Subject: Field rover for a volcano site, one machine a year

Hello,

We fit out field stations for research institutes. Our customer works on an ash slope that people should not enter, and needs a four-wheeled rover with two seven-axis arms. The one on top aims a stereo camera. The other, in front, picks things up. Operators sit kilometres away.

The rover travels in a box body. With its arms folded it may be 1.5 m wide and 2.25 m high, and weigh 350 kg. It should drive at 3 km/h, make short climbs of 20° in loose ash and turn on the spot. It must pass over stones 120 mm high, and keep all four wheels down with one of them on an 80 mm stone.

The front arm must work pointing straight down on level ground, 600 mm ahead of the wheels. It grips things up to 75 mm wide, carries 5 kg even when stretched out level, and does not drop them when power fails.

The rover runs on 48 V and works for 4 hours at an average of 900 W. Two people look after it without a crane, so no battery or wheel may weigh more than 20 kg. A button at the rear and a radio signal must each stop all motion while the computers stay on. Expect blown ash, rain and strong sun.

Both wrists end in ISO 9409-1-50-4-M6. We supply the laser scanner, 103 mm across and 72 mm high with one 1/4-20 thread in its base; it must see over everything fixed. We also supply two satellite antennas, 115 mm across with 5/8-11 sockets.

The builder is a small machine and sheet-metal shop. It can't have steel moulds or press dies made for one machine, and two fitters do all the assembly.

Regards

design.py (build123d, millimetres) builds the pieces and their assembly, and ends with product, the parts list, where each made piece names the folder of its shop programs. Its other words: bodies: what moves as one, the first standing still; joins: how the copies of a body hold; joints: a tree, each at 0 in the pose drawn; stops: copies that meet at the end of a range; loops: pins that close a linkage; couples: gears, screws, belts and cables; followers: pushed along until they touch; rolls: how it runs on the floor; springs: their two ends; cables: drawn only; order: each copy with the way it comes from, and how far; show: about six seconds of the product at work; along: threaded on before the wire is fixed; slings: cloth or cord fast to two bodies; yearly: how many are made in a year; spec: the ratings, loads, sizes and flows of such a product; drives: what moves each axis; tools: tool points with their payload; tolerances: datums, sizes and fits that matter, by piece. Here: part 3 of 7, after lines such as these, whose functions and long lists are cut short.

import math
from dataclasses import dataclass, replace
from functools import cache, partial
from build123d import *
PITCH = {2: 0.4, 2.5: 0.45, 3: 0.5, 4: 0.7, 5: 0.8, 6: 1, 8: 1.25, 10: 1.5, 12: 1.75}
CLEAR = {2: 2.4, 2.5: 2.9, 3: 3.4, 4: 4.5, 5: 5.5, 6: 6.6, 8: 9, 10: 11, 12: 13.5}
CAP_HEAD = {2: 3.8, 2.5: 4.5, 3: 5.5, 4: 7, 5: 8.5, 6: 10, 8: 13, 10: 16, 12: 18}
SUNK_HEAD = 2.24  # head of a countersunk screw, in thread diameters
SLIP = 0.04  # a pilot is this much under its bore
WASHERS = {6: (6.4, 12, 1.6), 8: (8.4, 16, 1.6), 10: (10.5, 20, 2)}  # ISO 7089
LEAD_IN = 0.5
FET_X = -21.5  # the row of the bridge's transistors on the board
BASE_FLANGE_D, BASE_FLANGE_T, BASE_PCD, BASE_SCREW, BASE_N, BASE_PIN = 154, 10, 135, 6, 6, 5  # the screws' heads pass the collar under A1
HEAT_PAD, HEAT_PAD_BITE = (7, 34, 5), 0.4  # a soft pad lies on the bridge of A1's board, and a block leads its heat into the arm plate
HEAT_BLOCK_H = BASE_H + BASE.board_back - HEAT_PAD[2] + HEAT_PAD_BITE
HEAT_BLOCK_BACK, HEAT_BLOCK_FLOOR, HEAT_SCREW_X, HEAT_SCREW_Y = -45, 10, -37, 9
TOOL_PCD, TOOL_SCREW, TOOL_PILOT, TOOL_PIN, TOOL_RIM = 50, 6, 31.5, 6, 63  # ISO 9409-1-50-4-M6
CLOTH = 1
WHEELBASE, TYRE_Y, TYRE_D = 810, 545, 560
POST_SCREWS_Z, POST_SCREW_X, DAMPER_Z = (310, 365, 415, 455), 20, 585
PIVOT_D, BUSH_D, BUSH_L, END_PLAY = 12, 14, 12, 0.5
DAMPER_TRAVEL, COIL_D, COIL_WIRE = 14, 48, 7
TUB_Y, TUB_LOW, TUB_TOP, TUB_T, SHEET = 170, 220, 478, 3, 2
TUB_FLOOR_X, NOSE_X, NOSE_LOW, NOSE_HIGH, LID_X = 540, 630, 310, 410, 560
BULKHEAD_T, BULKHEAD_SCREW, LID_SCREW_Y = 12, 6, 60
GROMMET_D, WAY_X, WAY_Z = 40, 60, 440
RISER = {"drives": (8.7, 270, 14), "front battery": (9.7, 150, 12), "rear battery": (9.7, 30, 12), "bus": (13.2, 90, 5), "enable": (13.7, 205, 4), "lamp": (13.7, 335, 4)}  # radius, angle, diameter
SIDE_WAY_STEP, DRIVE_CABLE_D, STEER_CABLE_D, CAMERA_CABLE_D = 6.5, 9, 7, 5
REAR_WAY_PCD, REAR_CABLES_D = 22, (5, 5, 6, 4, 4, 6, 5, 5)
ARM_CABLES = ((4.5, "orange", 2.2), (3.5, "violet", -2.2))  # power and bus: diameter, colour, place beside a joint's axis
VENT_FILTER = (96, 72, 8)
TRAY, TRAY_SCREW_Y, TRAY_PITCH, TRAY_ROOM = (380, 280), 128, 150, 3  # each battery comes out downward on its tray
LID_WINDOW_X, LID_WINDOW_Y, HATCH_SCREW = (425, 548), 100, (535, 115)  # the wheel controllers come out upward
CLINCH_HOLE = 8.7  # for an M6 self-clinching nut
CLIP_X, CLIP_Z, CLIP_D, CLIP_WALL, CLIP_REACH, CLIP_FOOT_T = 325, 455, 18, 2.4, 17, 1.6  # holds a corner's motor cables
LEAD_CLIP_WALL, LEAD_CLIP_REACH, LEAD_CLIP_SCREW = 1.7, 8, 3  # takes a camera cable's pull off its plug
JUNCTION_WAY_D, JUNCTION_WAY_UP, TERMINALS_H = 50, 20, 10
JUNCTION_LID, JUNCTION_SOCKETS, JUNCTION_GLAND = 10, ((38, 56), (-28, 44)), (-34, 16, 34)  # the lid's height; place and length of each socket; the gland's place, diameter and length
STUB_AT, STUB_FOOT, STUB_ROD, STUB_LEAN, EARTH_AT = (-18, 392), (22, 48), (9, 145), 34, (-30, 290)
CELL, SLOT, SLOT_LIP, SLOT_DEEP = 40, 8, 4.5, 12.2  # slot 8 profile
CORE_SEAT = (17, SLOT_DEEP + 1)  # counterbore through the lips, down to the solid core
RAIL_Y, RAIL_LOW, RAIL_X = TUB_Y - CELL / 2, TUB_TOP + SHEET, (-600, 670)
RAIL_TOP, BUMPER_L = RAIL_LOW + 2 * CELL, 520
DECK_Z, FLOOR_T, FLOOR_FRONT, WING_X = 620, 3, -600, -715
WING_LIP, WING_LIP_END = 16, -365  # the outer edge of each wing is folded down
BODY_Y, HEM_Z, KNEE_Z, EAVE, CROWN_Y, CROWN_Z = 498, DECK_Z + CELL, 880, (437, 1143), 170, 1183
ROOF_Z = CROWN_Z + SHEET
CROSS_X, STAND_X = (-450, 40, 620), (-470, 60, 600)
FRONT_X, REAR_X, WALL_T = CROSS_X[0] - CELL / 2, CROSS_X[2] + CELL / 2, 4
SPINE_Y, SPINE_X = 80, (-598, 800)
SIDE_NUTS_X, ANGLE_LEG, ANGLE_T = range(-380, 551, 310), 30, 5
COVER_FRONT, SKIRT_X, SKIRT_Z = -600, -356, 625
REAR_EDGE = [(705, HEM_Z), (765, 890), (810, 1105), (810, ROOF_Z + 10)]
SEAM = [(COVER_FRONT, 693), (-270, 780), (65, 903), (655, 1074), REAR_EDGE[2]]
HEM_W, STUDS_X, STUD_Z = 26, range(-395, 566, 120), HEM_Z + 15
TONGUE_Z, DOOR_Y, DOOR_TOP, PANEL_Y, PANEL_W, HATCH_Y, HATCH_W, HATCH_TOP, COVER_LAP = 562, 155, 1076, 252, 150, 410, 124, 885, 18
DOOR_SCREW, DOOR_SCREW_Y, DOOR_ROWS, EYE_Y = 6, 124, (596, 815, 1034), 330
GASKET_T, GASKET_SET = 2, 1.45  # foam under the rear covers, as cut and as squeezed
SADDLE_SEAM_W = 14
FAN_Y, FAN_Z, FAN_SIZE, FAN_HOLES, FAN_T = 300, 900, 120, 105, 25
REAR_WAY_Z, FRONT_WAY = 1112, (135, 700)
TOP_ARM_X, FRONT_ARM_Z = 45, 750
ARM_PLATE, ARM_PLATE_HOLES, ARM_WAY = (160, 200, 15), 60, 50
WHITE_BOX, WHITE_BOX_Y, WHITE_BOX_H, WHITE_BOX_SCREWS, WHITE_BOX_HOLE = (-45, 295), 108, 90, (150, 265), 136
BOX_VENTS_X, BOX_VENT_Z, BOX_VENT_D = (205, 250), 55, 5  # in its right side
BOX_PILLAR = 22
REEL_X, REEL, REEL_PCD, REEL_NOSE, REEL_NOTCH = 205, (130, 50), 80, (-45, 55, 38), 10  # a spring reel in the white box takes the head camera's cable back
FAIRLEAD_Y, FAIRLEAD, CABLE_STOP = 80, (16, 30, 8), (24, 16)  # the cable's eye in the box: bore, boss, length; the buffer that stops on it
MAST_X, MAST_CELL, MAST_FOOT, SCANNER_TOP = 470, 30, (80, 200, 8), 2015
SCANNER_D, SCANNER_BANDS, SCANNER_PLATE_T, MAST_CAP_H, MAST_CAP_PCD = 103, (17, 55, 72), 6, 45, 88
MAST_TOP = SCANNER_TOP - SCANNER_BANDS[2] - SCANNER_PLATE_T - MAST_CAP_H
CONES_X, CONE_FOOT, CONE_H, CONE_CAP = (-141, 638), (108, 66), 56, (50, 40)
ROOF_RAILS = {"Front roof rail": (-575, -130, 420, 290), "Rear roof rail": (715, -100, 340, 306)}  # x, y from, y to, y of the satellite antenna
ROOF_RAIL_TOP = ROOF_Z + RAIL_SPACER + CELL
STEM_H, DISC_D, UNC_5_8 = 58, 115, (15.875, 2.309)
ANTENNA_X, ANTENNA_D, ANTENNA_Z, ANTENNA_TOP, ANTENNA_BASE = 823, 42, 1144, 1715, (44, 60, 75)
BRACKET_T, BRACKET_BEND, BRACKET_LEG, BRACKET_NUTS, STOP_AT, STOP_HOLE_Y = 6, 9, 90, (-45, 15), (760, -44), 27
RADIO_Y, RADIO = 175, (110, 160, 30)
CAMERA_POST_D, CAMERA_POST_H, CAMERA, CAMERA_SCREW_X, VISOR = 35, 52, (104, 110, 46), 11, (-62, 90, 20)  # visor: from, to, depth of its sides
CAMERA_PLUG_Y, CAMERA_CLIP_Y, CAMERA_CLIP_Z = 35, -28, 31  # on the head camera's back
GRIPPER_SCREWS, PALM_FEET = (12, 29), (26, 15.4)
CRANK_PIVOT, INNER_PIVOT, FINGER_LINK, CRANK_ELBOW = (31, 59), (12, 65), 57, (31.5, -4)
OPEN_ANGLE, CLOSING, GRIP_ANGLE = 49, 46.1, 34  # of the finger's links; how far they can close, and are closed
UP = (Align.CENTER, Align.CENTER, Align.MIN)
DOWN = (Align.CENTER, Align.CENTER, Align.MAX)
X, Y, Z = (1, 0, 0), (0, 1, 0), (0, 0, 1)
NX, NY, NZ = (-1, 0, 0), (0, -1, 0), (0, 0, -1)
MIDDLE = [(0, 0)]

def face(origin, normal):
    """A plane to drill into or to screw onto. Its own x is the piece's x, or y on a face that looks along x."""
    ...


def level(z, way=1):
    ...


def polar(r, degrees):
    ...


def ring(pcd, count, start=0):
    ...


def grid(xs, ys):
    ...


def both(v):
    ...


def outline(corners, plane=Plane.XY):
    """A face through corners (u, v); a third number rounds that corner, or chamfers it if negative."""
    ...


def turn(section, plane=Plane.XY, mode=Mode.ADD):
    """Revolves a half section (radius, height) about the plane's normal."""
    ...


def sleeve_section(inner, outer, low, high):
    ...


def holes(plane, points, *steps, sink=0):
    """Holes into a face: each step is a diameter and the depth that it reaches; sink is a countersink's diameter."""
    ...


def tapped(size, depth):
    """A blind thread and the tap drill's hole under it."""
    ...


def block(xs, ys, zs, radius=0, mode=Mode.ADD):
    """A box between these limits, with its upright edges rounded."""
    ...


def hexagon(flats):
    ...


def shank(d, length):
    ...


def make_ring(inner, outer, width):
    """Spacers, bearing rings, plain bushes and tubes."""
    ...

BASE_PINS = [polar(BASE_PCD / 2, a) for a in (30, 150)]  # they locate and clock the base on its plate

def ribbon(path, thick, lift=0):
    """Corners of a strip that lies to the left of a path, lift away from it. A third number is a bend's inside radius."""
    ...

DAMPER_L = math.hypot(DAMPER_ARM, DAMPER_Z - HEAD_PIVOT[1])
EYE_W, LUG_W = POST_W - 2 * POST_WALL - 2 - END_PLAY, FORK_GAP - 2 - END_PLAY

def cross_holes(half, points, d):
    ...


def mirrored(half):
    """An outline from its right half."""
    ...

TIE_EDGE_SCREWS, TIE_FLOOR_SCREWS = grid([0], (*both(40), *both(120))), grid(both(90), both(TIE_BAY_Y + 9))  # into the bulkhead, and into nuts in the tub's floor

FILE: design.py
def damper_eye(z, width):
    plane = face((0, 0, z), X)
    turn([(0, -width / 2), (9, -width / 2), (9, -10), (12, -10), (12, 10), (9, 10), (9, width / 2), (0, width / 2)], plane)
    cross_holes(width / 2, [(0, z)], PIVOT_D)


DAMPER_SEATS, PISTON_Z = (-42, 37 - DAMPER_L), -80


def make_damper_body():
    """Hangs from its eye at the origin."""
    low, high = PISTON_Z - 4 - DAMPER_TRAVEL, PISTON_Z + 4 + DAMPER_TRAVEL
    with BuildPart() as body:
        turn([(0, -8), (9, -8), (9, -18), (17, -24), (17, DAMPER_SEATS[0] + 6), (28, DAMPER_SEATS[0] + 6, -1), (28, DAMPER_SEATS[0]), (17, DAMPER_SEATS[0]), (17, low - 20, -2), (6, low - 20), (6, low), (14, low), (14, high), (0, high)])
        damper_eye(0, EYE_W + 2)
    return body.part


def make_damper_rod():
    seat = DAMPER_SEATS[1]
    with BuildPart() as rod:
        turn([(0, PISTON_Z + 4), (13.95, PISTON_Z + 4), (13.95, PISTON_Z - 4), (5.97, PISTON_Z - 4), (5.97, seat + 6), (19, seat + 6, -2), (19, seat), (28, seat), (28, seat - 4), (9, seat - 12), (9, 8 - DAMPER_L), (0, 8 - DAMPER_L)])
        damper_eye(-DAMPER_L, LUG_W + 2)
    return rod.part


def make_damper_spring():
    """The room that the coil takes up at ride height, 18 shorter than when free."""
    return make_ring(COIL_D - COIL_WIRE, COIL_D + COIL_WIRE, DAMPER_SEATS[0] - DAMPER_SEATS[1])


# ================================================================ bought units in cases
@dataclass(frozen=True)
class Case:
    """A unit that stands on z = 0, is screwed from below and has its sockets on top."""
    size: tuple
    screw: int
    sockets: int
    fins: bool = False

    @property
    def feet(self): return grid(both(self.size[0] / 2 - 12), both(self.size[1] / 2 - 12))

    def socket(self, k):
        return (self.size[0] - 12) * ((k + 0.5) / self.sockets - 0.5), 13 - self.size[1] / 2, self.size[2] + 8


BATTERY, WHEEL_CONTROLLER, JUNCTION_BOX = Case((360, 220, 165), 8, 2), Case((130, 130, 32), 5, 3, True), Case((95, 130, 42), 5, 0)
ARM_CONTROLLER, COMPUTER, CONVERTER = Case((380, 300, 160), 5, 6, True), Case((240, 200, 80), 5, 5, True), Case((160, 100, 45), 5, 8, True)
NETWORK_SWITCH, RECEIVER, INERTIAL_UNIT = Case((160, 90, 35), 5, 8), Case((120, 90, 35), 5, 4), Case((60, 60, 30), 5, 1)
SCANNER_INTERFACE = Case((90, 60, 30), 5, 3)
SAFETY_RELAY, LINE_CONTACTOR, CONTACTOR, FUSE_BLOCK = Case((170, 50, 95), 5, 10), Case((90, 60, 70), 5, 3), Case((90, 60, 70), 5, 5), Case((130, 60, 45), 5, 7)
BATTERY_X, CONTROLLER_AT, JUNCTION_AT = 195, (72, 345), (-120, 396)
ON_THE_FLOOR = [("Arm controller", ARM_CONTROLLER, -205, 300), ("Arm controller", ARM_CONTROLLER, -205, -300), ("Computer", COMPUTER, 200, 330), ("Computer", COMPUTER, 200, -330),
                ("Converter 24 V", CONVERTER, 470, -245), ("Converter 12 V", CONVERTER, 470, -385), ("Network switch", NETWORK_SWITCH, 470, 250), ("Satellite receiver", RECEIVER, 470, 385),
                ("Inertial unit", INERTIAL_UNIT, -60, 0), ("Safety relay", SAFETY_RELAY, 300, 70), ("Contactor", CONTACTOR, 300, -70), ("Line contactor", LINE_CONTACTOR, 300, -175),
                ("Fuse block", FUSE_BLOCK, 470, -40), ("Scanner interface", SCANNER_INTERFACE, 470, -132)]
FLOOR_WAY_X = 150


def make_case(case):
    length, width, high = case.size
    with BuildPart() as unit:
        block(both(length / 2), both(width / 2), (0, high), 5)
        if case.fins:
            for y in range(32 - width // 2, width // 2 - 12, max(width // 14, 10)):
                block(both(length / 2), (y, y + 5), (high - 10, high), mode=Mode.SUBTRACT)
        for k in range(case.sockets):
            with Locations(case.socket(k)):
                Cylinder(7, 8, align=DOWN)
        holes(level(0, -1), case.feet, *tapped(case.screw, 12))
    return unit.part


# The sheet's thickness, and each cable's place and diameter
RISER_WAYS = [(polar(r, angle), d) for r, angle, d in RISER.values()]
GROMMETS = {"Lid grommet": (SHEET, RISER_WAYS), "Floor grommet": (FLOOR_T, RISER_WAYS), "Front grommet": (SHEET, [((0, 0), CAMERA_CABLE_D)]),
            "Side grommet": (TUB_T, [((u, v), DRIVE_CABLE_D if v < 0 else STEER_CABLE_D) for u, v in grid(both(SIDE_WAY_STEP), both(SIDE_WAY_STEP))]),
            "Rear grommet": (WALL_T, list(zip(ring(REAR_WAY_PCD, 8, 22.5), REAR_CABLES_D))), "Arm grommet": (SHEET, [((2 * x, 0), d) for d, _, x in ARM_CABLES])}


def make_grommet(wall, ways):
    """Each hole closes round one cable, which is laid in through a slit; the slits aren't drawn."""
    r = GROMMET_D / 2
    with BuildPart() as grommet:
        turn([(0, 3), (r + 3, 3, 2), (r + 3, 0), (r, 0), (r, -wall), (r + 0.6, -wall), (r - 1, -wall - 3), (0, -wall - 3)])
        for place, d in ways:
            holes(level(3), [place], (d, wall + 6))
    return grommet.part


# ================================================================ chassis
TUB_PATH = [(-TUB_Y, TUB_TOP), (-TUB_Y, TUB_LOW, TUB_T), (TUB_Y, TUB_LOW, TUB_T), (TUB_Y, TUB_TOP)]
NOSE_PATH = [(TUB_FLOOR_X - 28, TUB_LOW + TUB_T), (TUB_FLOOR_X - 3, TUB_LOW + TUB_T, TUB_T), (NOSE_X, NOSE_LOW, TUB_T), (NOSE_X, NOSE_HIGH, TUB_T), (LID_X, TUB_TOP)]
TUB_ROOM = TUB_Y - TUB_T
AXLES_X = both(WHEELBASE / 2)
TUB_LEFT = face((0, -TUB_Y, 0), NY)
FITTINGS_H = (JUNCTION_BOX.size[2] - JUNCTION_LID) / 2
GLAND_SEAT = face((JUNCTION_GLAND[0], -JUNCTION_BOX.size[1] / 2, FITTINGS_H), NY)


def shifted(points, u, v):
    return [(p[0] + u, p[1] + v) for p in points]


def flipped(points):
    """The same points, seen from the other side of their face."""
    return [(u, -v) for u, v in points]


TRAY_SCREWS = grid((-TRAY_PITCH, 0, TRAY_PITCH), both(TRAY_SCREW_Y))
FLOOR_NUTS = [p for screws, at in ((TRAY_SCREWS, BATTERY_X), (TIE_FLOOR_SCREWS, WHEELBASE / 2)) for x in both(at) for p in shifted(screws, x, 0)]
LID_SCREWS, HATCH_SCREWS = grid([WHEELBASE / 2], both(LID_SCREW_Y)), grid(HATCH_SCREW[:1], both(HATCH_SCREW[1]))
CONTROLLER_FEET = [p for y in both(CONTROLLER_AT[0]) for p in shifted(WHEEL_CONTROLLER.feet, y, CONTROLLER_AT[1])]


def make_tub():
    left = TUB_LEFT
    with BuildPart() as tub:
        extrude(outline(ribbon(TUB_PATH, TUB_T), Plane.YZ), NOSE_X, both=True)
        side = [(TUB_FLOOR_X, TUB_LOW - 1), (TUB_FLOOR_X, TUB_LOW + 8), (NOSE_X, NOSE_LOW), (NOSE_X, NOSE_HIGH), (LID_X, TUB_TOP)]
        extrude(outline(mirrored(side), Plane.XZ), TUB_Y, both=True, mode=Mode.INTERSECT)
        holes(left, grid(AXLES_X, POST_SCREWS_Z), (CLEAR[BULKHEAD_SCREW], 2 * TUB_Y))
        holes(left, [(WAY_X, WAY_Z)], (GROMMET_D, 2 * TUB_Y))
        holes(left, shifted(JUNCTION_BOX.feet, *JUNCTION_AT), (CLEAR[JUNCTION_BOX.screw], TUB_T))
        holes(left, [(JUNCTION_AT[0], JUNCTION_AT[1] + JUNCTION_WAY_UP)], (JUNCTION_WAY_D, TUB_T))
        holes(left, [STUB_AT, EARTH_AT], (CLEAR[5], TUB_T))
        holes(left, grid(both(CLIP_X), [CLIP_Z - CLIP_REACH]), (CLEAR[5], 2 * TUB_Y))
        length, width = (size / 2 + TRAY_ROOM for size in BATTERY.size[:2])
        for x in both(BATTERY_X):
            block((x - length, x + length), both(width), (TUB_LOW, TUB_LOW + TUB_T), 6, Mode.SUBTRACT)
        holes(level(TUB_LOW + TUB_T), FLOOR_NUTS, (CLINCH_HOLE, TUB_T))
        holes(level(TUB_LOW + TUB_T), [p for x in AXLES_X for p in shifted(TIE_EDGE_SCREWS, x, 0)], (CLEAR[BULKHEAD_SCREW], TUB_T))
        holes(level(TUB_LOW + TUB_T), grid(both(470), [0]) + grid([0], both(152)), (8, TUB_T))  # drains
    return tub.part


def make_battery_tray():
    with BuildPart() as tray:
        block(both(TRAY[0] / 2), both(TRAY[1] / 2), (-TUB_T, 0), 8)
        holes(level(0), BATTERY.feet, (CLEAR[BATTERY.screw], TUB_T))
        holes(level(0), TRAY_SCREWS, (CLEAR[6], TUB_T))
    return tray.part


def make_clinch_nut():
    with BuildPart() as nut:
        turn([(3, -0.9), (CLINCH_HOLE / 2, -0.9), (CLINCH_HOLE / 2, 0), (5.5, 0), (5.5, 4), (3, 4)])
    return nut.part


def make_cable_clip(d=CLIP_D, wall=CLIP_WALL, reach=CLIP_REACH, screw=5):
    """Its screw is the z axis, and its eye runs along x."""
    r, half = d / 2 + wall, screw + 1
    with BuildPart() as clip:
        block(both(half), (-half, reach), (0, CLIP_FOOT_T))
        turn(sleeve_section(d, 2 * r - 0.2, -half, half), face((0, reach, r), X))
        holes(level(CLIP_FOOT_T), MIDDLE, (CLEAR[screw], CLIP_FOOT_T))
    return clip.part


def make_junction_box():
    """It stands upright, with a screwed lid. Two sockets, for a hand control's receiver and a capped service lead, look to the rear."""
    width, tall, deep = JUNCTION_BOX.size
    with BuildPart() as box:
        block(both(width / 2), both(tall / 2), (0, deep - JUNCTION_LID - 1), 7)
        block(both(width / 2 - 1), both(tall / 2 - 1), (deep - JUNCTION_LID - 1, deep - JUNCTION_LID), 6)
        block(both(width / 2), both(tall / 2), (deep - JUNCTION_LID, deep), 7)
        block(both(width / 2 - 13), both(tall / 2 - 13), (deep - 1, deep), 3, Mode.SUBTRACT)
        holes(level(deep), grid(both(width / 2 - 7), both(tall / 2 - 7)), (7, 2))
        holes(level(0, -1), JUNCTION_BOX.feet, *tapped(JUNCTION_BOX.screw, 12))
        for v, long in JUNCTION_SOCKETS:
            turn([(0, 0), (11, 0), (11, 8), (7, 8), (7, 16), (9, 16), (9, long, -2), (0, long)], face((width / 2, v, FITTINGS_H), X))
    return box.part


def make_junction_gland():
    """Hangs under the junction box; the earth lead leaves by it."""
    _, d, length = JUNCTION_GLAND
    with BuildPart() as gland:
        extrude(outline(hexagon(d + 2)), 6)
        turn([(0, 6), (d / 2, 6), (d / 2, length, -3), (0, length)])
    return gland.part


def make_stub_antenna():
    """Its rod leans forward on a round foot."""
    (d, high), (rod, length) = STUB_FOOT, STUB_ROD
    with BuildPart() as antenna:
        turn([(0, 0), (d / 2, 0), (d / 2, 24, -3), (rod / 2 + 2, 24), (rod / 2 + 2, high, -1), (0, high)])
        turn([(0, 0), (rod / 2, 0), (rod / 2, length, -1.5), (0, length)], Plane((0, 0, high - rod), x_dir=Z, z_dir=(*polar(1, 90 + STUB_LEAN), 0)))
        holes(level(0, -1), MIDDLE, *tapped(5, 12))
    return antenna.part


def make_junction_terminals():
    """Stands out of the junction box, through the tub's wall, and keeps the leads off its edge."""
    with BuildPart() as terminals:
        turn([(0, 0), (JUNCTION_WAY_D / 2 - 0.5, 0), (JUNCTION_WAY_D / 2 - 0.5, TERMINALS_H, -1), (0, TERMINALS_H)])
    return terminals.part


def make_nose():
    vents = [(way * (150 - 17 * column - 8.5 * (row % 2)), NOSE_LOW + 20 + 15 * row) for way in (-1, 1) for row in range(4) for column in range(5 - row)]
    with BuildPart() as nose:
        extrude(outline(ribbon(NOSE_PATH, TUB_T), Plane.XZ), TUB_ROOM, both=True)
        slope = Vector(*NOSE_PATH[2][:2]) - Vector(*NOSE_PATH[1][:2])
        notch = [(0, TUB_LOW), (TUB_FLOOR_X + 16, TUB_LOW), (TUB_FLOOR_X + 16 - slope.Y, TUB_LOW + slope.X)]
        for way in (-1, 1):  # room for the tub's bends
            extrude(outline(notch, Plane.XZ.offset(way * TUB_ROOM)), 4, both=True, mode=Mode.SUBTRACT)
        with BuildSketch(face((NOSE_X, 0, 0), X)):
            with Locations(*vents):
                RegularPolygon(7, 6, rotation=30)
        extrude(amount=-TUB_T, mode=Mode.SUBTRACT)
    return nose.part


def make_vent_filter():
    """Open-cell foam behind a field of vents."""
    width, high, thick = VENT_FILTER
    with BuildPart() as pad:
        block(both(width / 2), both(high / 2), (0, thick), 4)
    return pad.part


def make_bulkhead():
    """Ties two suspension posts together and cools two wheel controllers; it lies flat, as cut."""
    low = TUB_LOW + TUB_T
    with BuildPart() as plate:
        extrude(outline(mirrored([(TUB_ROOM, low, -5), (TUB_ROOM, TUB_TOP)])), BULKHEAD_T / 2, both=True)
        for y in both(CONTROLLER_AT[0]):
            block((y - 38, y + 38), (CONTROLLER_AT[1] - 38, CONTROLLER_AT[1] + 38), both(BULKHEAD_T), 12, Mode.SUBTRACT)
        block(both(135), (420, 455), both(BULKHEAD_T), 15, Mode.SUBTRACT)
        block(both(135), (246, 274), both(BULKHEAD_T), 12, Mode.SUBTRACT)
        holes(level(BULKHEAD_T / 2), CONTROLLER_FEET, (CLEAR[WHEEL_CONTROLLER.screw], BULKHEAD_T))
        for way in (-1, 1):
            holes(face((way * TUB_ROOM, 0, 0), (way, 0, 0)), grid(POST_SCREWS_Z, [0]), *tapped(BULKHEAD_SCREW, 18))
        holes(face((0, TUB_TOP, 0), Y), grid(both(LID_SCREW_Y), [0]), *tapped(BULKHEAD_SCREW, 12))
        holes(face((0, low, 0), NY), [(y, 0) for _, y in TIE_EDGE_SCREWS], *tapped(BULKHEAD_SCREW, 14))
    return plate.part


def make_tub_lid():
    with BuildPart() as lid:
        block(both(LID_X), both(TUB_Y), (0, SHEET), 3)
        holes(level(SHEET), grid(AXLES_X, both(LID_SCREW_Y)), (CLEAR[BULKHEAD_SCREW], SHEET))
        holes(level(SHEET), [(FLOOR_WAY_X, 0)], (GROMMET_D, SHEET))
        for way in (-1, 1):
            block(sorted(way * x for x in LID_WINDOW_X), both(LID_WINDOW_Y), (0, SHEET), 8, Mode.SUBTRACT)
            holes(level(SHEET), [(way * x, y) for x, y in HATCH_SCREWS], (CLINCH_HOLE, SHEET))
    return lid.part


def make_lid_hatch():
    with BuildPart() as hatch:
        block((WHEELBASE / 2 - 13, LID_X), both(RAIL_Y - CELL / 2 - 2), (0, SHEET), 6)
        holes(level(SHEET), LID_SCREWS + HATCH_SCREWS, (CLEAR[BULKHEAD_SCREW], SHEET))
    return hatch.part


# ================================================================ slotted profiles
GROOVE = [(SLOT / 2, 0), (SLOT / 2, SLOT_LIP), (10.2, SLOT_LIP), (10.2, 7.3), (5.2, SLOT_DEEP)]

def profile(plane, length, cells=1, cell=CELL, tapped_ends=()):
    """A length of profile from the plane on, one or two cells wide along the plane's x. Its cores take a screw of a fifth of a cell."""
    half, screw = CELL / 2, cell // 5
    centres, wide = [CELL * (k - (cells - 1) / 2) for k in range(cells)], half * cells
    groove = [(-u, deep) for u, deep in GROOVE] + GROOVE[::-1]
    corners = [*((c + u, deep - half) for c in centres for u, deep in groove), (wide, -half, 3), *((wide - deep, u) for u, deep in groove), (wide, half, 3)]
    corners += [(-p[0], -p[1], *p[2:]) for p in corners]
    voids = [[(su * (wide - a), sv * (half - b)) for a, b in ((2.2, 2.2), (7.6, 2.2), (7.6, 7.6), (2.2, 7.6))] for su, sv in grid(both(1), both(1))]
    if cells == 2:
        voids.append(mirrored([(7.3, -16.5), (7.3, -10.2), (12.3, -5.3), (12.3, 5.3), (7.3, 10.2), (7.3, 16.5)]))
    for section in (corners, *voids):
        extrude(outline([tuple(v * cell / CELL for v in p) for p in section], plane), length, dir=plane.z_dir, mode=Mode.ADD if section is corners else Mode.SUBTRACT)
    cores, ends = [(c * cell / CELL, 0) for c in centres], (Plane(plane.origin, x_dir=plane.x_dir, z_dir=-plane.z_dir), plane.offset(length))
    holes(ends[1], cores, (round(screw - PITCH[screw], 1), length))
    for end in tapped_ends:
        holes(ends[end], cores, (screw, 24))


def through_profile(plane, points):
    holes(plane, points, CORE_SEAT, (CLEAR[8], CELL))


def make_chassis_rail():
    with BuildPart() as rail:
        profile(Plane((RAIL_X[0], 0, 0), x_dir=Z, z_dir=X), RAIL_X[1] - RAIL_X[0], 2, tapped_ends=[1])
    return rail.part


BUMPER_SCREWS, LAMP_SCREWS = grid(both(RAIL_Y), both(CELL / 2)), grid(both(28), [0])


def make_bumper():
    with BuildPart() as bumper:
        profile(Plane((0, -BUMPER_L / 2, 0), x_dir=Z, z_dir=Y), BUMPER_L, 2)
        through_profile(face((CELL / 2, 0, 0), X), BUMPER_SCREWS)
        holes(face((-CELL / 2, 0, 0), NX), LAMP_SCREWS, (CLEAR[8], CELL), sink=SUNK_HEAD * 8)
    return bumper.part


def make_end_cap(cells):
    """A round pin presses into the profile's core, and a diamond pin into a second one."""
    with BuildPart() as cap:
        block(both(cells * CELL / 2), both(CELL / 2), (0, 4), 3)
        with Locations(((1 - cells) * CELL / 2, 0)):
            Cylinder(3.42, 9, align=DOWN)
        if cells == 2:
            extrude(outline(shifted([(2, 0), (0, 3.42), (-2, 0), (0, -3.42)], CELL / 2, 0)), -9)
    return cap.part


def make_tail_lamp():
    with BuildPart() as lamp:
        block(both(46), both(13), (0, 20), 4)
        holes(level(0, -1), LAMP_SCREWS, *tapped(8, 12))
    return lamp.part


STAND_H = DECK_Z - FLOOR_T - RAIL_TOP
SIDE_RAIL_Y = BODY_Y - CELL / 2
CROSS_Y = BODY_Y - CELL
UPRIGHT_L = CROWN_Z - CELL - HEM_Z


def make_body_post():
    with BuildPart() as post:
        profile(Plane.XY, STAND_H, 2)
        holes(level(STAND_H), grid(both(CELL / 2), [0]), (CLEAR[8], STAND_H))
    return post.part


def make_cross_member():
    with BuildPart() as member:
        profile(face((0, -CROSS_Y, 0), Y), 2 * CROSS_Y, tapped_ends=[0, 1])
        through_profile(level(CELL / 2), grid([0], both(RAIL_Y)))
        holes(level(CELL / 2), grid([0], both(SPINE_Y)), (CLEAR[8], CELL))
    return member.part


def make_side_rail():
    with BuildPart() as rail:
        profile(face((FRONT_X, 0, 0), X), REAR_X - FRONT_X)
        through_profile(face((0, -CELL / 2, 0), NY), grid(CROSS_X, [0]))
    return rail.part


def make_upright():
    with BuildPart() as upright:
        profile(Plane.XY, UPRIGHT_L, tapped_ends=[0, 1])
    return upright.part


def make_roof_spine():
    with BuildPart() as spine:
        profile(face((SPINE_X[0], 0, 0), X), SPINE_X[1] - SPINE_X[0])
        through_profile(level(CELL / 2), grid(CROSS_X, [0]))
    return spine.part


RADIO_SCREWS = both(45)


def make_roof_rail(name):
    x, start, end, disc = ROOF_RAILS[name]
    with BuildPart() as rail:
        profile(face((0, start, 0), Y), end - start)
        through_profile(level(CELL / 2), grid([0], both(SPINE_Y)))
        through_profile(level(-CELL / 2, -1), flipped(grid([0], [disc, *(RADIO_Y + y for y in RADIO_SCREWS if x > 0)])))
    return rail.part


MAST_L = MAST_TOP - ROOF_Z - MAST_FOOT[2]
MAST_CORES = grid([0], both(MAST_CELL / 2))


def make_mast():
    with BuildPart() as mast:
        profile(Plane((0, 0, 0), x_dir=Y, z_dir=Z), MAST_L, 2, MAST_CELL, [0, 1])
    return mast.part


def make_mast_tie():
    """Closed round the mast and the scanner's cable, which lies before the mast's front face."""
    x, y = MAST_CELL / 2, MAST_CELL
    loop = [(x, -y, 2.2), (x, y, 2.2), (-x, y, 2.2), (-x - 7, 0, 6), (-x, -y, 2.2)]
    with BuildPart() as tie:
        extrude(offset(outline(loop), 1.2, mode=Mode.PRIVATE), 1.8, both=True)
        block((-3.2, 3.2), (-y - 4.6, -y), both(3.1))
        extrude(outline(loop), 4, both=True, mode=Mode.SUBTRACT)
    return tie.part


def make_eye_bolt():
    """DIN 580 M8."""
    with BuildPart() as bolt:
        turn([*shank(8, 13), (4, 0), (10, 0), (10, 2.7), (2, 6), (0, 6)])
        turn([(10, -4, -2.3), (18, -4, -2.3), (18, 4, -2.3), (10, 4, -2.3)], face((0, 0, 18), Y))
    return bolt.part


def make_slot_nut():
    """Its shoulders bear under the groove's lips at z = 0; the groove runs along x."""
    with BuildPart() as nut:
        extrude(outline(mirrored([(3.9, 1.2), (3.9, 0), (6.75, 0), (6.75, -4), (4.35, -6.4)]), Plane.YZ.offset(-8)), 22, dir=X)
        block((10.5, 12.5), both(1), (SLOT_LIP - SLOT_DEEP, -6.4))  # its spring
        holes(level(1.2), MIDDLE, (8, 9))
    return nut.part


# ================================================================ floor, walls, hood and cover
STAND_SCREWS = [(x + dx, y) for x in STAND_X for dx in both(CELL / 2) for y in both(RAIL_Y)]
HOOD_PATH = [(-BODY_Y, SKIRT_Z), (-BODY_Y, KNEE_Z, 300), (-EAVE[0], EAVE[1], 70), (-CROWN_Y, CROWN_Z, 300), (CROWN_Y, CROWN_Z, 300), (*EAVE, 70), (BODY_Y, KNEE_Z, 300), (BODY_Y, SKIRT_Z)]
WALL_TOP = ribbon(HOOD_PATH, 1, -0.3)[1:len(HOOD_PATH) - 1]
WALL_Y = BODY_Y - 0.3
WALL_SCREWS = grid((*both(250), *both(420)), [DECK_Z + CELL / 2]) + grid(both(SPINE_Y), [REAR_WAY_Z])
PLATE_SCREWS = grid(both(ARM_PLATE_HOLES), both(SPINE_Y))
FRONT_PLATE_SCREWS = [(y, FRONT_ARM_Z + z) for z, y in PLATE_SCREWS]
ARM_PANEL_TOP = FRONT_ARM_Z + ARM_PLATE[0] / 2
FAN_SCREWS = [p for y in both(FAN_Y) for p in shifted(grid(both(FAN_HOLES / 2), both(FAN_HOLES / 2)), y, FAN_Z)]
EYES = grid(both(EYE_Y), [DECK_Z + CELL / 2])
# Covers on the rear wall: their middles, width, from, to, rows of screws
REAR_COVERS = {"Rear door": ([0], 2 * DOOR_Y, TONGUE_Z + 4, DOOR_TOP, 3), "Control panel": ([-PANEL_Y], PANEL_W, HEM_Z, DOOR_TOP, 3), "Blank panel": ([PANEL_Y], PANEL_W, HEM_Z, DOOR_TOP, 3),
               "Rear hatch": (both(HATCH_Y), HATCH_W, HEM_Z + 4, HATCH_TOP, 2)}
GASKETS = {"Rear door": "Door gasket", "Control panel": "Panel gasket", "Blank panel": "Panel gasket", "Rear hatch": "Hatch gasket"}
CONTROLS = [("Green push button", -38, 939), ("Red push button", 0, 939), ("Green push button", 38, 939), ("Black push button", -38, 898), ("Black push button", 0, 898), ("Amber lamp", 38, 898),
            ("Green lamp", -44, 818), ("Green lamp", 44, 818)]
CHARGING_AT, ISOLATOR_AT, ISOLATOR, CONTROL_DEEP = (-38, 864), (0, 818), (58, 55), 42  # the isolator's width and depth
SPARE_HOLES = [(-35, 922), (0, 797), (-27, 745)]  # in the blank panel, shut by screws
DISPLAY_Z, DISPLAY, DISPLAY_SCREWS = 1010, (96, 78), grid(both(38), both(29))
LATCH_AT, LATCH, LATCH_SCREWS = (-58, 815), (42, 106), grid([0], both(40))
CONTROL_HOLE = 22.3


def cover_screws(name):
    """Their size and places. The door's go into steel nuts, the others into the wall's own threads."""
    _, width, low, high, rows = REAR_COVERS[name]
    if name == "Rear door":
        return DOOR_SCREW, grid(both(DOOR_SCREW_Y), DOOR_ROWS)
    return 4, grid(both(width / 2 - 8), [low + 30 + (high - low - 60) * k / (rows - 1) for k in range(rows)])


def cover_window(name, y, thick):
    _, _, low, high, _ = REAR_COVERS[name]
    size, screws = cover_screws(name)
    half = screws[-1][0] - 2 * size
    block((y - half, y + half), (max(low, HEM_Z) + COVER_LAP, high - COVER_LAP), (0, thick), 8, Mode.SUBTRACT)


LIP_Y = BODY_Y + 2 * FLOOR_T + 2
FLOOR_PATH = [(LIP_Y, -WING_LIP), (LIP_Y, 0, FLOOR_T), (-LIP_Y, 0, FLOOR_T), (-LIP_Y, -WING_LIP)]


def make_floor():
    with BuildPart() as floor:
        extrude(outline(ribbon(FLOOR_PATH, FLOOR_T), Plane.YZ.offset(WING_X)), REAR_X - WING_X, dir=X)
        edge = [(FLOOR_FRONT, 300, 30), (WING_X, 420, 20), (WING_X, BODY_Y + 10), (WING_LIP_END, BODY_Y + 10), (WING_LIP_END, BODY_Y), (REAR_X, BODY_Y, 3)]
        extrude(outline(edge + [(x, -y, *corner) for x, y, *corner in edge[::-1]]), -WING_LIP, mode=Mode.INTERSECT)
        holes(level(0), STAND_SCREWS + grid(CROSS_X, both(SPINE_Y)) + grid(SIDE_NUTS_X, both(SIDE_RAIL_Y)), (CLEAR[8], FLOOR_T))
        holes(level(0), [p for _, case, x, y in ON_THE_FLOOR for p in shifted(case.feet, x, y)], (CLEAR[5], FLOOR_T))
        holes(level(0), [(FLOOR_WAY_X, 0)], (GROMMET_D, FLOOR_T))
    return floor.part


def make_front_wall():
    with BuildPart() as wall:
        extrude(outline([(-WALL_Y, DECK_Z), *WALL_TOP, (WALL_Y, DECK_Z)]), SHEET)
        for y in both(SPINE_Y):
            block((y - CELL / 2 - 0.5, y + CELL / 2 + 0.5), (CROWN_Z - CELL - 0.5, CROWN_Z), (0, SHEET), mode=Mode.SUBTRACT)
        block(both(ARM_PLATE[1] / 2 + 1), (DECK_Z, ARM_PANEL_TOP + 1), (0, SHEET), mode=Mode.SUBTRACT)
        holes(level(SHEET), WALL_SCREWS, (CLEAR[8], SHEET))
        holes(level(SHEET), [FRONT_WAY], (GROMMET_D, SHEET))
        holes(level(SHEET), FAN_SCREWS, (CLEAR[4], SHEET))
        with BuildSketch():  # fan guards
            for y, dz in grid(both(FAN_Y), range(-48, 49, 12)):
                with Locations((y, FAN_Z + dz)):
                    SlotOverall(2 * round(math.sqrt(56 ** 2 - dz ** 2)), 7)
        extrude(amount=SHEET, mode=Mode.SUBTRACT)
    return wall.part


def make_arm_panel():
    with BuildPart() as panel:
        block(both(ARM_PLATE[1] / 2), (DECK_Z, ARM_PANEL_TOP), (0, SHEET), 2)
        holes(level(SHEET), FRONT_PLATE_SCREWS, (CLEAR[8], SHEET))
        holes(level(SHEET), [(0, FRONT_ARM_Z)], (GROMMET_D, SHEET))
    return panel.part


def make_rear_wall():
    tongue = [(275, DECK_Z, 90), (240, TONGUE_Z, 10), (-240, TONGUE_Z, 10), (-275, DECK_Z, 90)]
    with BuildPart() as wall:
        extrude(outline([(-WALL_Y, DECK_Z), *WALL_TOP, (WALL_Y, DECK_Z), *tongue]), WALL_T)
        for y in both(SPINE_Y):
            block((y - CELL / 2 - 0.5, y + CELL / 2 + 0.5), (CROWN_Z - CELL - 0.5, CROWN_Z), (0, WALL_T), mode=Mode.SUBTRACT)
        holes(level(WALL_T), WALL_SCREWS + EYES, (CLEAR[8], WALL_T))
        holes(level(WALL_T), [(0, REAR_WAY_Z)], (GROMMET_D, WALL_T))
        for name, (middles, *_) in REAR_COVERS.items():
            size, screws = cover_screws(name)
            for y in middles:
                cover_window(name, y, WALL_T)
                holes(level(WALL_T), shifted(screws, y, 0), (CLINCH_HOLE if size == DOOR_SCREW else size, WALL_T))
    return wall.part


def cover_blank(name, thick):
    _, width, low, high, _ = REAR_COVERS[name]
    size, screws = cover_screws(name)
    block(both(width / 2), (low, high), (0, thick), 3)
    holes(level(thick), screws, (CLEAR[size], thick))


def make_rear_cover(name):
    top = level(SHEET)
    with BuildPart() as cover:
        cover_blank(name, SHEET)
        if name == "Control panel":
            holes(top, [CHARGING_AT, ISOLATOR_AT, *(c[1:] for c in CONTROLS)], (CONTROL_HOLE, SHEET))
            holes(top, shifted(DISPLAY_SCREWS, 0, DISPLAY_Z), (CLEAR[4], SHEET))
            holes(top, [(0, DISPLAY_Z)], (20, SHEET))
        if name == "Blank panel":
            holes(top, SPARE_HOLES, (CLEAR[4], SHEET))
        if name == "Rear door":
            holes(top, shifted(LATCH_SCREWS, *LATCH_AT), (CLEAR[4], SHEET))
    return cover.part


def make_gasket(cover):
    with BuildPart() as gasket:
        cover_blank(cover, GASKET_T)
        cover_window(cover, 0, GASKET_T)
    return gasket.part


def make_control(kind):
    """A 22 mm panel device; the panel's face is z = 0."""
    with BuildPart() as control:
        turn([(0, -CONTROL_DEEP), (9.5, -CONTROL_DEEP), (9.5, -14), (11, -14), (11, 0), (14.5, 0), (14.5, 8, -1.5), (11, 8), (11, 13, 5 if kind == "lamp" else 1), (0, 13)])
    return control.part


def make_isolator():
    """Its body lies behind the panel, whose back is z = 0, and has two M8 studs."""
    width, deep = ISOLATOR
    with BuildPart() as isolator:
        block(both(width / 2), both(width / 2), (-deep, 0), 5)
        turn([(0, 0), (11, 0), (11, 12, -LEAD_IN), (0, 12)])
        with Locations(*[(0, v, -deep) for v in both(17)]):
            Cylinder(4, 16, align=DOWN)
    return isolator.part


def make_isolator_handle():
    with BuildPart() as handle:
        block(both(24), both(27), (0, 14), 4)
        block(both(6), both(22), (14, 32), 3)
        holes(level(0, -1), MIDDLE, (22, 12))
    return handle.part


def make_display(glass):
    width, high = DISPLAY
    with BuildPart() as display:
        if not glass:
            block(both(width / 2), both(high / 2), (0, 12), 4)
            holes(level(0, -1), DISPLAY_SCREWS, *tapped(4, 7))
        else:
            block(both(36), (8, 31), (12, 13))
            block(both(36), (-31, 8), (12, 12.3))
            for x, y in grid((-25, 0, 25), (-23, -6)):
                block((x - 8, x + 8), (y - 6, y + 6), (12, 14), 2)
    return display.part


def make_door_pull():
    width, high = LATCH
    with BuildPart() as pull:
        block(both(width / 2), both(high / 2), (0, 12), 4)
        block(both(width / 2 - 5), both(30), (3, 12), 3, Mode.SUBTRACT)
        holes(level(0, -1), LATCH_SCREWS, *tapped(4, 7))
    return pull.part


def make_fan():
    with BuildPart() as fan:
        block(both(FAN_SIZE / 2), both(FAN_SIZE / 2), (0, FAN_T), 6)
        turn(sleeve_section(44, FAN_SIZE - 4, 0, FAN_T), mode=Mode.SUBTRACT)
        with PolarLocations(40, 4, 45):
            Box(40, 4, 3, align=UP)
        with Locations(*[Rot(0, 0, 360 * k / 7) * Pos(38, 0, 14) * Rot(35, 0, 0) for k in range(7)]):
            Box(36, 22, 1.2)
        holes(level(FAN_T), grid(both(FAN_HOLES / 2), both(FAN_HOLES / 2)), (CLEAR[4], FAN_T))
    return fan.part


def make_hem_angle():
    """Holds the hood's edge on a side rail; its corner is the x axis, and its foot points to -y."""
    middle = (FRONT_X + REAR_X) / 2
    with BuildPart() as angle:
        section = [(0, 0), (0, ANGLE_LEG), (-ANGLE_T, ANGLE_LEG), (-ANGLE_T, ANGLE_T), (-ANGLE_LEG, ANGLE_T), (-ANGLE_LEG, 0)]
        extrude(outline(section, Plane.YZ), REAR_X - middle, both=True)
        holes(level(ANGLE_T), [(x - middle, -CELL / 2) for x in SIDE_NUTS_X], (CLEAR[8], ANGLE_T))
        holes(face((0, 0, 0), Y), [(x - middle, HEM_Z - STUD_Z) for x in STUDS_X], (4, ANGLE_T))
    return angle.part


CONE_SCREWS = both(39)
BOX_SCREWS, ROOF_RAIL_SCREWS = grid(WHITE_BOX_SCREWS, both(SPINE_Y)), grid([rail[0] for rail in ROOF_RAILS.values()], both(SPINE_Y))
REEL_SCREWS = ring(REEL_PCD, 3)
MAST_SCREWS = grid((MAST_X - 25, MAST_X + 25), both(SPINE_Y))
ROOF_SCREWS = shifted(PLATE_SCREWS, TOP_ARM_X, 0) + BOX_SCREWS + ROOF_RAIL_SCREWS + MAST_SCREWS + [(x + dx, -SPINE_Y) for x in CONES_X for dx in CONE_SCREWS]
FRONT_TOP = (COVER_FRONT, REAR_EDGE[-1][1])


def over_the_hood(side_view, thick, lift, side=0):
    """A skin that follows the hood's section, cut to an outline seen from the side."""
    extrude(outline(ribbon(HOOD_PATH, thick, lift), Plane.YZ), 900, both=True)
    extrude(outline(side_view, Plane.XZ.offset(-300 * side)), 600 - 300 * abs(side), both=True, mode=Mode.INTERSECT)


def stud_holes():
    holes(face((0, -BODY_Y - 10, 0), NY), grid(STUDS_X, [STUD_Z]), (CLEAR[4], 2 * BODY_Y + 20))


def roof_window(xs, ys, radius):
    block(xs, ys, (CROWN_Z - 1, ROOF_Z + 5), radius, Mode.SUBTRACT)


def antenna_notch():
    roof_window((ANTENNA_X - 35, ANTENNA_X + 50), both(BRACKET_LEG / 2 + 8), 10)


def make_hood():
    with BuildPart() as hood:
        over_the_hood([(COVER_FRONT, HEM_Z), (REAR_X, HEM_Z), (REAR_X, SKIRT_Z), (REAR_EDGE[0][0] + 3, SKIRT_Z, 30), *REAR_EDGE[1:], FRONT_TOP], SHEET, 0)
        stud_holes()
        antenna_notch()
        holes(level(ROOF_Z), ROOF_SCREWS, (CLEAR[8], SHEET))
        holes(level(ROOF_Z), shifted(REEL_SCREWS, REEL_X, 0), (CLEAR[5], SHEET))
        holes(level(ROOF_Z), [(TOP_ARM_X, 0)], (GROMMET_D, SHEET))
    return hood.part


def make_cover_saddle():
    with BuildPart() as saddle:
        over_the_hood([*SEAM, REAR_EDGE[-1], FRONT_TOP], CLOTH, SHEET)
        antenna_notch()
        roof_window((WHITE_BOX[0] - 1, WHITE_BOX[1] + 1), both(WHITE_BOX_Y + 1), 13)
        roof_window((MAST_X - MAST_FOOT[0] / 2 - 1, MAST_X + MAST_FOOT[0] / 2 + 1), both(MAST_FOOT[1] / 2 + 1), 6)
        for x in CONES_X:
            roof_window((x - CONE_FOOT[0] / 2 - 1, x + CONE_FOOT[0] / 2 + 1), (-SPINE_Y - CONE_FOOT[1] / 2 - 1, CONE_FOOT[1] / 2 + 1 - SPINE_Y), 20)
        holes(level(ROOF_Z + CLOTH), ROOF_RAIL_SCREWS, (22, CLOTH))
    return saddle.part


def make_saddle_seam():
    """The tape over the saddle's cross seam, from the white box down to one side panel; its middle is x = 0."""
    half, low = SADDLE_SEAM_W / 2, SEAM[2][1]
    with BuildPart() as tape:
        over_the_hood([(-half, low), (half, low), (half, FRONT_TOP[1]), (-half, FRONT_TOP[1])], CLOTH, SHEET + CLOTH, -1)
        roof_window(both(SADDLE_SEAM_W), both(WHITE_BOX_Y + 1), 0)
    return tape.part


LOWER_EDGE = [(COVER_FRONT, SKIRT_Z), (SKIRT_X, SKIRT_Z), (SKIRT_X, HEM_Z), *REAR_EDGE[:3]]


def make_cover_side(side):
    with BuildPart() as panel:
        over_the_hood(LOWER_EDGE + SEAM[-2::-1], CLOTH, SHEET, side)
        stud_holes()
    return panel.part


def make_side_hem(side):
    inner = [*shifted(REAR_EDGE[2:0:-1], -HEM_W, -5), (REAR_EDGE[0][0] - 20, HEM_Z + HEM_W + 2), (SKIRT_X - 60, HEM_Z + HEM_W + 2), (SKIRT_X - 60, SKIRT_Z + HEM_W), (COVER_FRONT, SKIRT_Z + HEM_W)]
    with BuildPart() as hem:
        over_the_hood(LOWER_EDGE + inner, CLOTH, SHEET + CLOTH, side)
        stud_holes()
    return hem.part


def make_front_hem():
    with BuildPart() as hem:
        over_the_hood([SEAM[0], (COVER_FRONT + 13, SEAM[0][1] + 3), (COVER_FRONT + 13, FRONT_TOP[1]), FRONT_TOP], CLOTH, SHEET + CLOTH)
    return hem.part


# ================================================================ fittings on the roof
HEAT_SCREWS = grid([HEAT_SCREW_X], both(HEAT_SCREW_Y))


def make_arm_plate():
    length, width, thick = ARM_PLATE
    with BuildPart() as plate:
        block(both(length / 2), both(width / 2), (0, thick), 8)
        holes(level(thick), PLATE_SCREWS, (15, 8), (CLEAR[8], thick))
        holes(level(thick), ring(BASE_PCD, BASE_N) + HEAT_SCREWS, (BASE_SCREW, thick))
        holes(level(thick), BASE_PINS, (BASE_PIN, thick))
        holes(level(thick), MIDDLE, (ARM_WAY, thick))
    return plate.part


def make_heat_block():
    with BuildPart() as body:
        block((HEAT_BLOCK_BACK, FET_X + HEAT_PAD[0] / 2), both(HEAT_PAD[1] / 2), (0, HEAT_BLOCK_H), 2)
        holes(level(HEAT_BLOCK_H), HEAT_SCREWS, (CAP_HEAD[BASE_SCREW] + 1, HEAT_BLOCK_H - HEAT_BLOCK_FLOOR), (CLEAR[BASE_SCREW], HEAT_BLOCK_H))
    return body.part


def make_thermal_pad():
    width, length, thick = HEAT_PAD
    with BuildPart() as pad:
        block(both(width / 2), both(length / 2), (0, thick))
    return pad.part


BOX_SEAT, CONE_FLOOR, MAST_CAP_FLOOR = 13.5, 6.4, 10  # where the washers lie


def make_white_box():
    """Covers the top arm's foot and the cable reel; its x is the rover's."""
    (front, back), wall, top, (bore, boss, long) = WHITE_BOX, 2.5, WHITE_BOX_H, FAIRLEAD
    eye = face((front, FAIRLEAD_Y, REEL_NOSE[2]), X)
    with BuildPart() as box:
        block(WHITE_BOX, both(WHITE_BOX_Y), (0, top), 12)
        fillet(box.edges().group_by(Axis.Z)[-1], 6)
        block((front + wall, back - wall), both(WHITE_BOX_Y - wall), (0, top - 4), -6, Mode.SUBTRACT)
        with Locations(*BOX_SCREWS):  # pillars, cored out under the screws' seats
            Box(BOX_PILLAR, BOX_PILLAR, top, align=UP)
            Box(CLEAR[8], CLEAR[8], top - BOX_SEAT - 4, align=UP, mode=Mode.SUBTRACT)
        holes(level(top), BOX_SCREWS, (WASHERS[8][1] + 1, BOX_SEAT), (CLEAR[8] - 0.4, BOX_SEAT + 4))
        holes(level(top), [(TOP_ARM_X, 0)], (WHITE_BOX_HOLE, 4))
        holes(face((0, WHITE_BOX_Y, BOX_VENT_Z), Y), grid(BOX_VENTS_X, [0]), (BOX_VENT_D, wall))
        turn(sleeve_section(0, boss, 0, long), eye)
        turn([(0, 0), (bore / 2 + 2, 0), (bore / 2, 2, 2), (bore / 2, long - 2, 2), (bore / 2 + 2, long), (0, long)], eye, Mode.SUBTRACT)
        with BuildSketch(face((REEL_X, WHITE_BOX_Y, 0), Y)):  # for the reel's fixed tail
            SlotOverall(2.2 * REEL_NOTCH, REEL_NOTCH, rotation=90)
        extrude(amount=-wall, mode=Mode.SUBTRACT)
    return box.part


def make_cable_reel():
    """The drum's cable leaves by the nose, toward -x, and the fixed tail toward +y"""
    (d, high), (x, y, z) = REEL, REEL_NOSE
    with BuildPart() as reel:
        turn([(0, 0), (d / 2, 0), (d / 2, high, 3), (0, high)])
        block((x, 0), (y - 8, y + 8), (z - 8, z + 8), 2)
        holes(level(0, -1), flipped(REEL_SCREWS), *tapped(5, 12))
    return reel.part


def make_cable_stop():
    """Its two halves and their screws are drawn as one."""
    d, long = CABLE_STOP
    with BuildPart() as stop:
        turn([(CAMERA_CABLE_D / 2, 0), (d / 2, 0), (d / 2, long, 8), (CAMERA_CABLE_D / 2, long)])
    return stop.part


def make_mast_foot():
    length, width, thick = MAST_FOOT
    with BuildPart() as foot:
        block(both(length / 2), both(width / 2), (0, thick), 5)
        holes(level(thick), shifted(MAST_SCREWS, -MAST_X, 0), (CLEAR[8], thick))
        holes(level(0, -1), MAST_CORES, (CLEAR[6], thick), sink=SUNK_HEAD * 6)
    return foot.part


def make_mast_cap():
    rim = MAST_CAP_H - 5
    with BuildPart() as cap:
        with BuildSketch():
            RectangleRounded(MAST_CELL + 6, 2 * MAST_CELL + 6, 8)
        with BuildSketch(level(rim)):
            RectangleRounded(74, 74, 36)
        loft()
        turn([(0, rim), (SCANNER_D / 2, rim), (SCANNER_D / 2, MAST_CAP_H), (0, MAST_CAP_H)])
        holes(level(MAST_CAP_H), MAST_CORES, (WASHERS[6][1] + 1, MAST_CAP_H - MAST_CAP_FLOOR), (CLEAR[6], MAST_CAP_H))
        holes(level(MAST_CAP_H), ring(MAST_CAP_PCD, 4, 45), (CLEAR[4], 5))
    return cap.part


QUARTER_INCH = (6.35, 1.27)  # 1/4-20 UNC, the scanner's mount


def make_scanner_plate():
    with BuildPart() as plate:
        turn([(0, 0), (SCANNER_D / 2, 0), (SCANNER_D / 2, SCANNER_PLATE_T), (0, SCANNER_PLATE_T)])
        holes(level(0, -1), MIDDLE, (6.8, SCANNER_PLATE_T), sink=13.5)
        holes(level(0, -1), ring(MAST_CAP_PCD, 4, 45), (4, SCANNER_PLATE_T))
    return plate.part


def make_scanner_screw():
    r = QUARTER_INCH[0] / 2
    with BuildPart() as screw:
        turn([*shank(2 * r, 12.7), (r, r - 6.75), (6.75, 0), (0, 0)])
        extrude(outline(hexagon(4)), -2.5, mode=Mode.SUBTRACT)
    return screw.part


def make_scanner(band):
    """Base, window and lid."""
    low, high = (0, *SCANNER_BANDS)[band:band + 2]
    r = SCANNER_D / 2 - (band == 1)
    with BuildPart() as part:
        turn([(0, low), (r, low), (r, high, 4 * (band == 2)), (0, high)])
        if band == 0:
            holes(level(0, -1), MIDDLE, (QUARTER_INCH[0], 9))
    return part.part


def make_cone():
    with BuildPart() as cone:
        with BuildSketch():
            RectangleRounded(*CONE_FOOT, 20)
        with BuildSketch(level(CONE_H)):
            RectangleRounded(CONE_CAP[0] + 8, CONE_CAP[0] + 6, CONE_CAP[0] / 2)
        loft()
        holes(level(CONE_H), grid(CONE_SCREWS, [0]), (WASHERS[8][1] + 1, CONE_H - CONE_FLOOR), (CLEAR[8], CONE_H))
        holes(level(0, -1), MIDDLE, (42, CONE_H - CONE_FLOOR), (CLEAR[8], CONE_H))
    return cone.part


def make_cone_antenna():
    d, high = CONE_CAP
    with BuildPart() as cap:
        turn([(0, 0), (d / 2, 0), (d / 2 - 4, high, 9), (0, high)])
        holes(level(0, -1), MIDDLE, *tapped(8, 14))
    return cap.part


def make_antenna_stem():
    stud = UNC_5_8[0] / 2
    with BuildPart() as stem:
        turn([(0, 0), (19, 0), (19, 4), (15, 12, 10), (15, 32, 20), (30, STEM_H - 4), (30, STEM_H), (6.2, STEM_H), (6.2, STEM_H + 4), (stud, STEM_H + 4), (stud, STEM_H + 16, -1.5), (0, STEM_H + 16)])
        holes(level(0, -1), MIDDLE, *tapped(8, 16))
    return stem.part


def make_satellite_antenna(dome):
    r = DISC_D / 2
    with BuildPart() as disc:
        turn([(0, 20), (r - 3, 20), (r - 6, 28, 6), (25, 36, 60), (0, 36)] if dome else [(0, 0), (31, 0), (r, 13), (r, 20), (0, 20)])
        if not dome:
            holes(level(0, -1), MIDDLE, (UNC_5_8[0], 18))
    return disc.part


def make_radio():
    length, width, high = RADIO
    with BuildPart() as radio:
        block(both(length / 2), both(width / 2), (0, high), 12)
        fillet(radio.edges().group_by(Axis.Z)[-1], 6)
        holes(level(0, -1), grid([0], RADIO_SCREWS), *tapped(8, 14))
    return radio.part


REAR_RAIL_X, BRACKET_X, BRACKET_TOP = ROOF_RAILS["Rear roof rail"][0], ANTENNA_X - ANTENNA_BASE[0] / 2, ROOF_RAIL_TOP + BRACKET_T
BRACKET_PATH = [(REAR_RAIL_X - CELL / 2, ROOF_RAIL_TOP), (BRACKET_X - BRACKET_T, ROOF_RAIL_TOP, BRACKET_BEND), (BRACKET_X - BRACKET_T, ANTENNA_Z)]
ANTENNA_SCREWS = grid(both(18), (18, 52))
STOP_SCREWS = shifted(grid([0], both(STOP_HOLE_Y)), *STOP_AT)


def make_rear_bracket():
    """Carries the stop button and the rod antenna."""
    half = BRACKET_LEG / 2
    with BuildPart() as bracket:
        extrude(outline(ribbon(BRACKET_PATH, BRACKET_T), Plane.XZ.offset(-half)), half + 82, dir=NY)
        block((0, REAR_RAIL_X + 12), (-100, -70), (ANTENNA_Z, BRACKET_TOP), mode=Mode.SUBTRACT)
        block((REAR_RAIL_X, ANTENNA_X), (-100, -half), (ANTENNA_Z, BRACKET_TOP - 20), mode=Mode.SUBTRACT)
        holes(level(BRACKET_TOP), grid([REAR_RAIL_X], BRACKET_NUTS), (CLEAR[8], BRACKET_T))
        holes(level(BRACKET_TOP), STOP_SCREWS, (CLEAR[4], BRACKET_T))
        holes(face((BRACKET_X, 0, ANTENNA_Z), X), ANTENNA_SCREWS, (CLEAR[5], BRACKET_T))
    return bracket.part


ANTENNA_PLUGS = grid([0], both(14))


def make_rod_antenna():
    deep, wide, high = ANTENNA_BASE
    r, top = ANTENNA_D / 2, ANTENNA_TOP - ANTENNA_Z
    with BuildPart() as antenna:
        block(both(deep / 2), both(wide / 2), (0, high), 5)
        turn([(0, high), (r, high), (r, top - 14), (r + 3, top - 14), (r + 3, top, 3), (0, top)])
        with Locations(*ANTENNA_PLUGS):
            Cylinder(8, 22, align=DOWN)
        holes(face((-deep / 2, 0, 0), NX), flipped(ANTENNA_SCREWS), *tapped(5, 12))
    return antenna.part


def make_stop_station(part):
    with BuildPart() as station:
        if part == "base":
            block(both(34), both(34), (0, 24), 5)
            holes(level(0, -1), shifted(STOP_SCREWS, -STOP_AT[0], -STOP_AT[1]), *tapped(4, 8))
        elif part == "lid":
            block(both(34), both(34), (24, 53), 5)
            fillet(station.edges().group_by(Axis.Z)[-1], 3)
        else:
            turn([(0, 53), (15, 53), (15, 66), (12, 66), (12, 74), (20, 76), (20, 88, 4), (0, 92)])
    return station.part


# ================================================================ camera head
TOOL_SCREWS = ring(TOOL_PCD, 4)
CAMERA_SCREWS, VISOR_SCREWS = grid(both(CAMERA_SCREW_X), [0]), grid(both(38), both(40))
CAMERA_CLIP = face((-CAMERA[0] / 2, CAMERA_CLIP_Y, CAMERA_CLIP_Z), NX)
VISOR_Y = CAMERA[1] / 2 + 1
VISOR_PATH = [(-VISOR_Y, -VISOR[2]), (-VISOR_Y, 0, SHEET), (VISOR_Y, 0, SHEET), (VISOR_Y, -VISOR[2])]


def tool_pilot():
    return [(0, -5), ((TOOL_PILOT - SLIP) / 2, -5, -LEAD_IN), ((TOOL_PILOT - SLIP) / 2, 0)]


def dowel_hole():
    holes(level(0, -1), flipped([polar(TOOL_PCD / 2, 45)]), (TOOL_PIN + 0.1, 8))


def make_camera_post():
    with BuildPart() as post:
        turn([*tool_pilot(), (34, 0), (34, 8, -LEAD_IN), (CAMERA_POST_D / 2, 8), (CAMERA_POST_D / 2, CAMERA_POST_H, -LEAD_IN), (0, CAMERA_POST_H)])
        holes(level(8), TOOL_SCREWS, (CLEAR[TOOL_SCREW], 8), sink=SUNK_HEAD * TOOL_SCREW)
        holes(level(CAMERA_POST_H), CAMERA_SCREWS, *tapped(5, 12))
        dowel_hole()
    return post.part


def make_head_camera():
    """It looks along +x."""
    length, width, high = CAMERA
    with BuildPart() as camera:
        block(both(length / 2), both(width / 2), (0, high), 10)
        holes(level(high), CAMERA_SCREWS, (10, high - 10), (CLEAR[5], high))
        holes(level(high), VISOR_SCREWS, *tapped(4, 8))
        holes(CAMERA_CLIP, MIDDLE, *tapped(LEAD_CLIP_SCREW, 6))
    return camera.part


def make_camera_lenses():
    front = CAMERA[0] / 2
    with BuildPart() as lenses:
        block((front, front + 2), both(44), (8, CAMERA[2] - 8))
        for y in both(27):
            turn([(0, 0), (14, 0), (14, 14), (12, 14), (11, 11), (0, 12)], face((front + 2, y, CAMERA[2] / 2), X))
    return lenses.part


def make_camera_hood():
    start, end, deep = VISOR
    with BuildPart() as hood:
        extrude(outline(ribbon(VISOR_PATH, SHEET), Plane.YZ.offset(start)), end - start, dir=X)
        extrude(outline([(end, -8), (end, -deep), (end - 24, -deep)], Plane.XZ), 2 * VISOR_Y, both=True, mode=Mode.SUBTRACT)
        holes(level(SHEET), VISOR_SCREWS, (CLEAR[4], SHEET))
    return hood.part


# ================================================================ gripper; the fingers open along x, and z = 0 is the underside of its base
SENSOR_SCREWS = ring(TOOL_PCD, 4, 45)
COUPLING_SCREWS, BASE_FEET = (grid(both(x), both(y)) for x, y in (GRIPPER_SCREWS, PALM_FEET))
LINK_REACH = polar(FINGER_LINK, OPEN_ANGLE)
PALM_CAMERA = grid(both(4.5 + 20), [22])
JOURNAL_D, MOTOR_SHAFT_D, GEAR_SEAT_D, LINK_PIN, DRIVE_PIN = 6, 4, 14, 4, 3
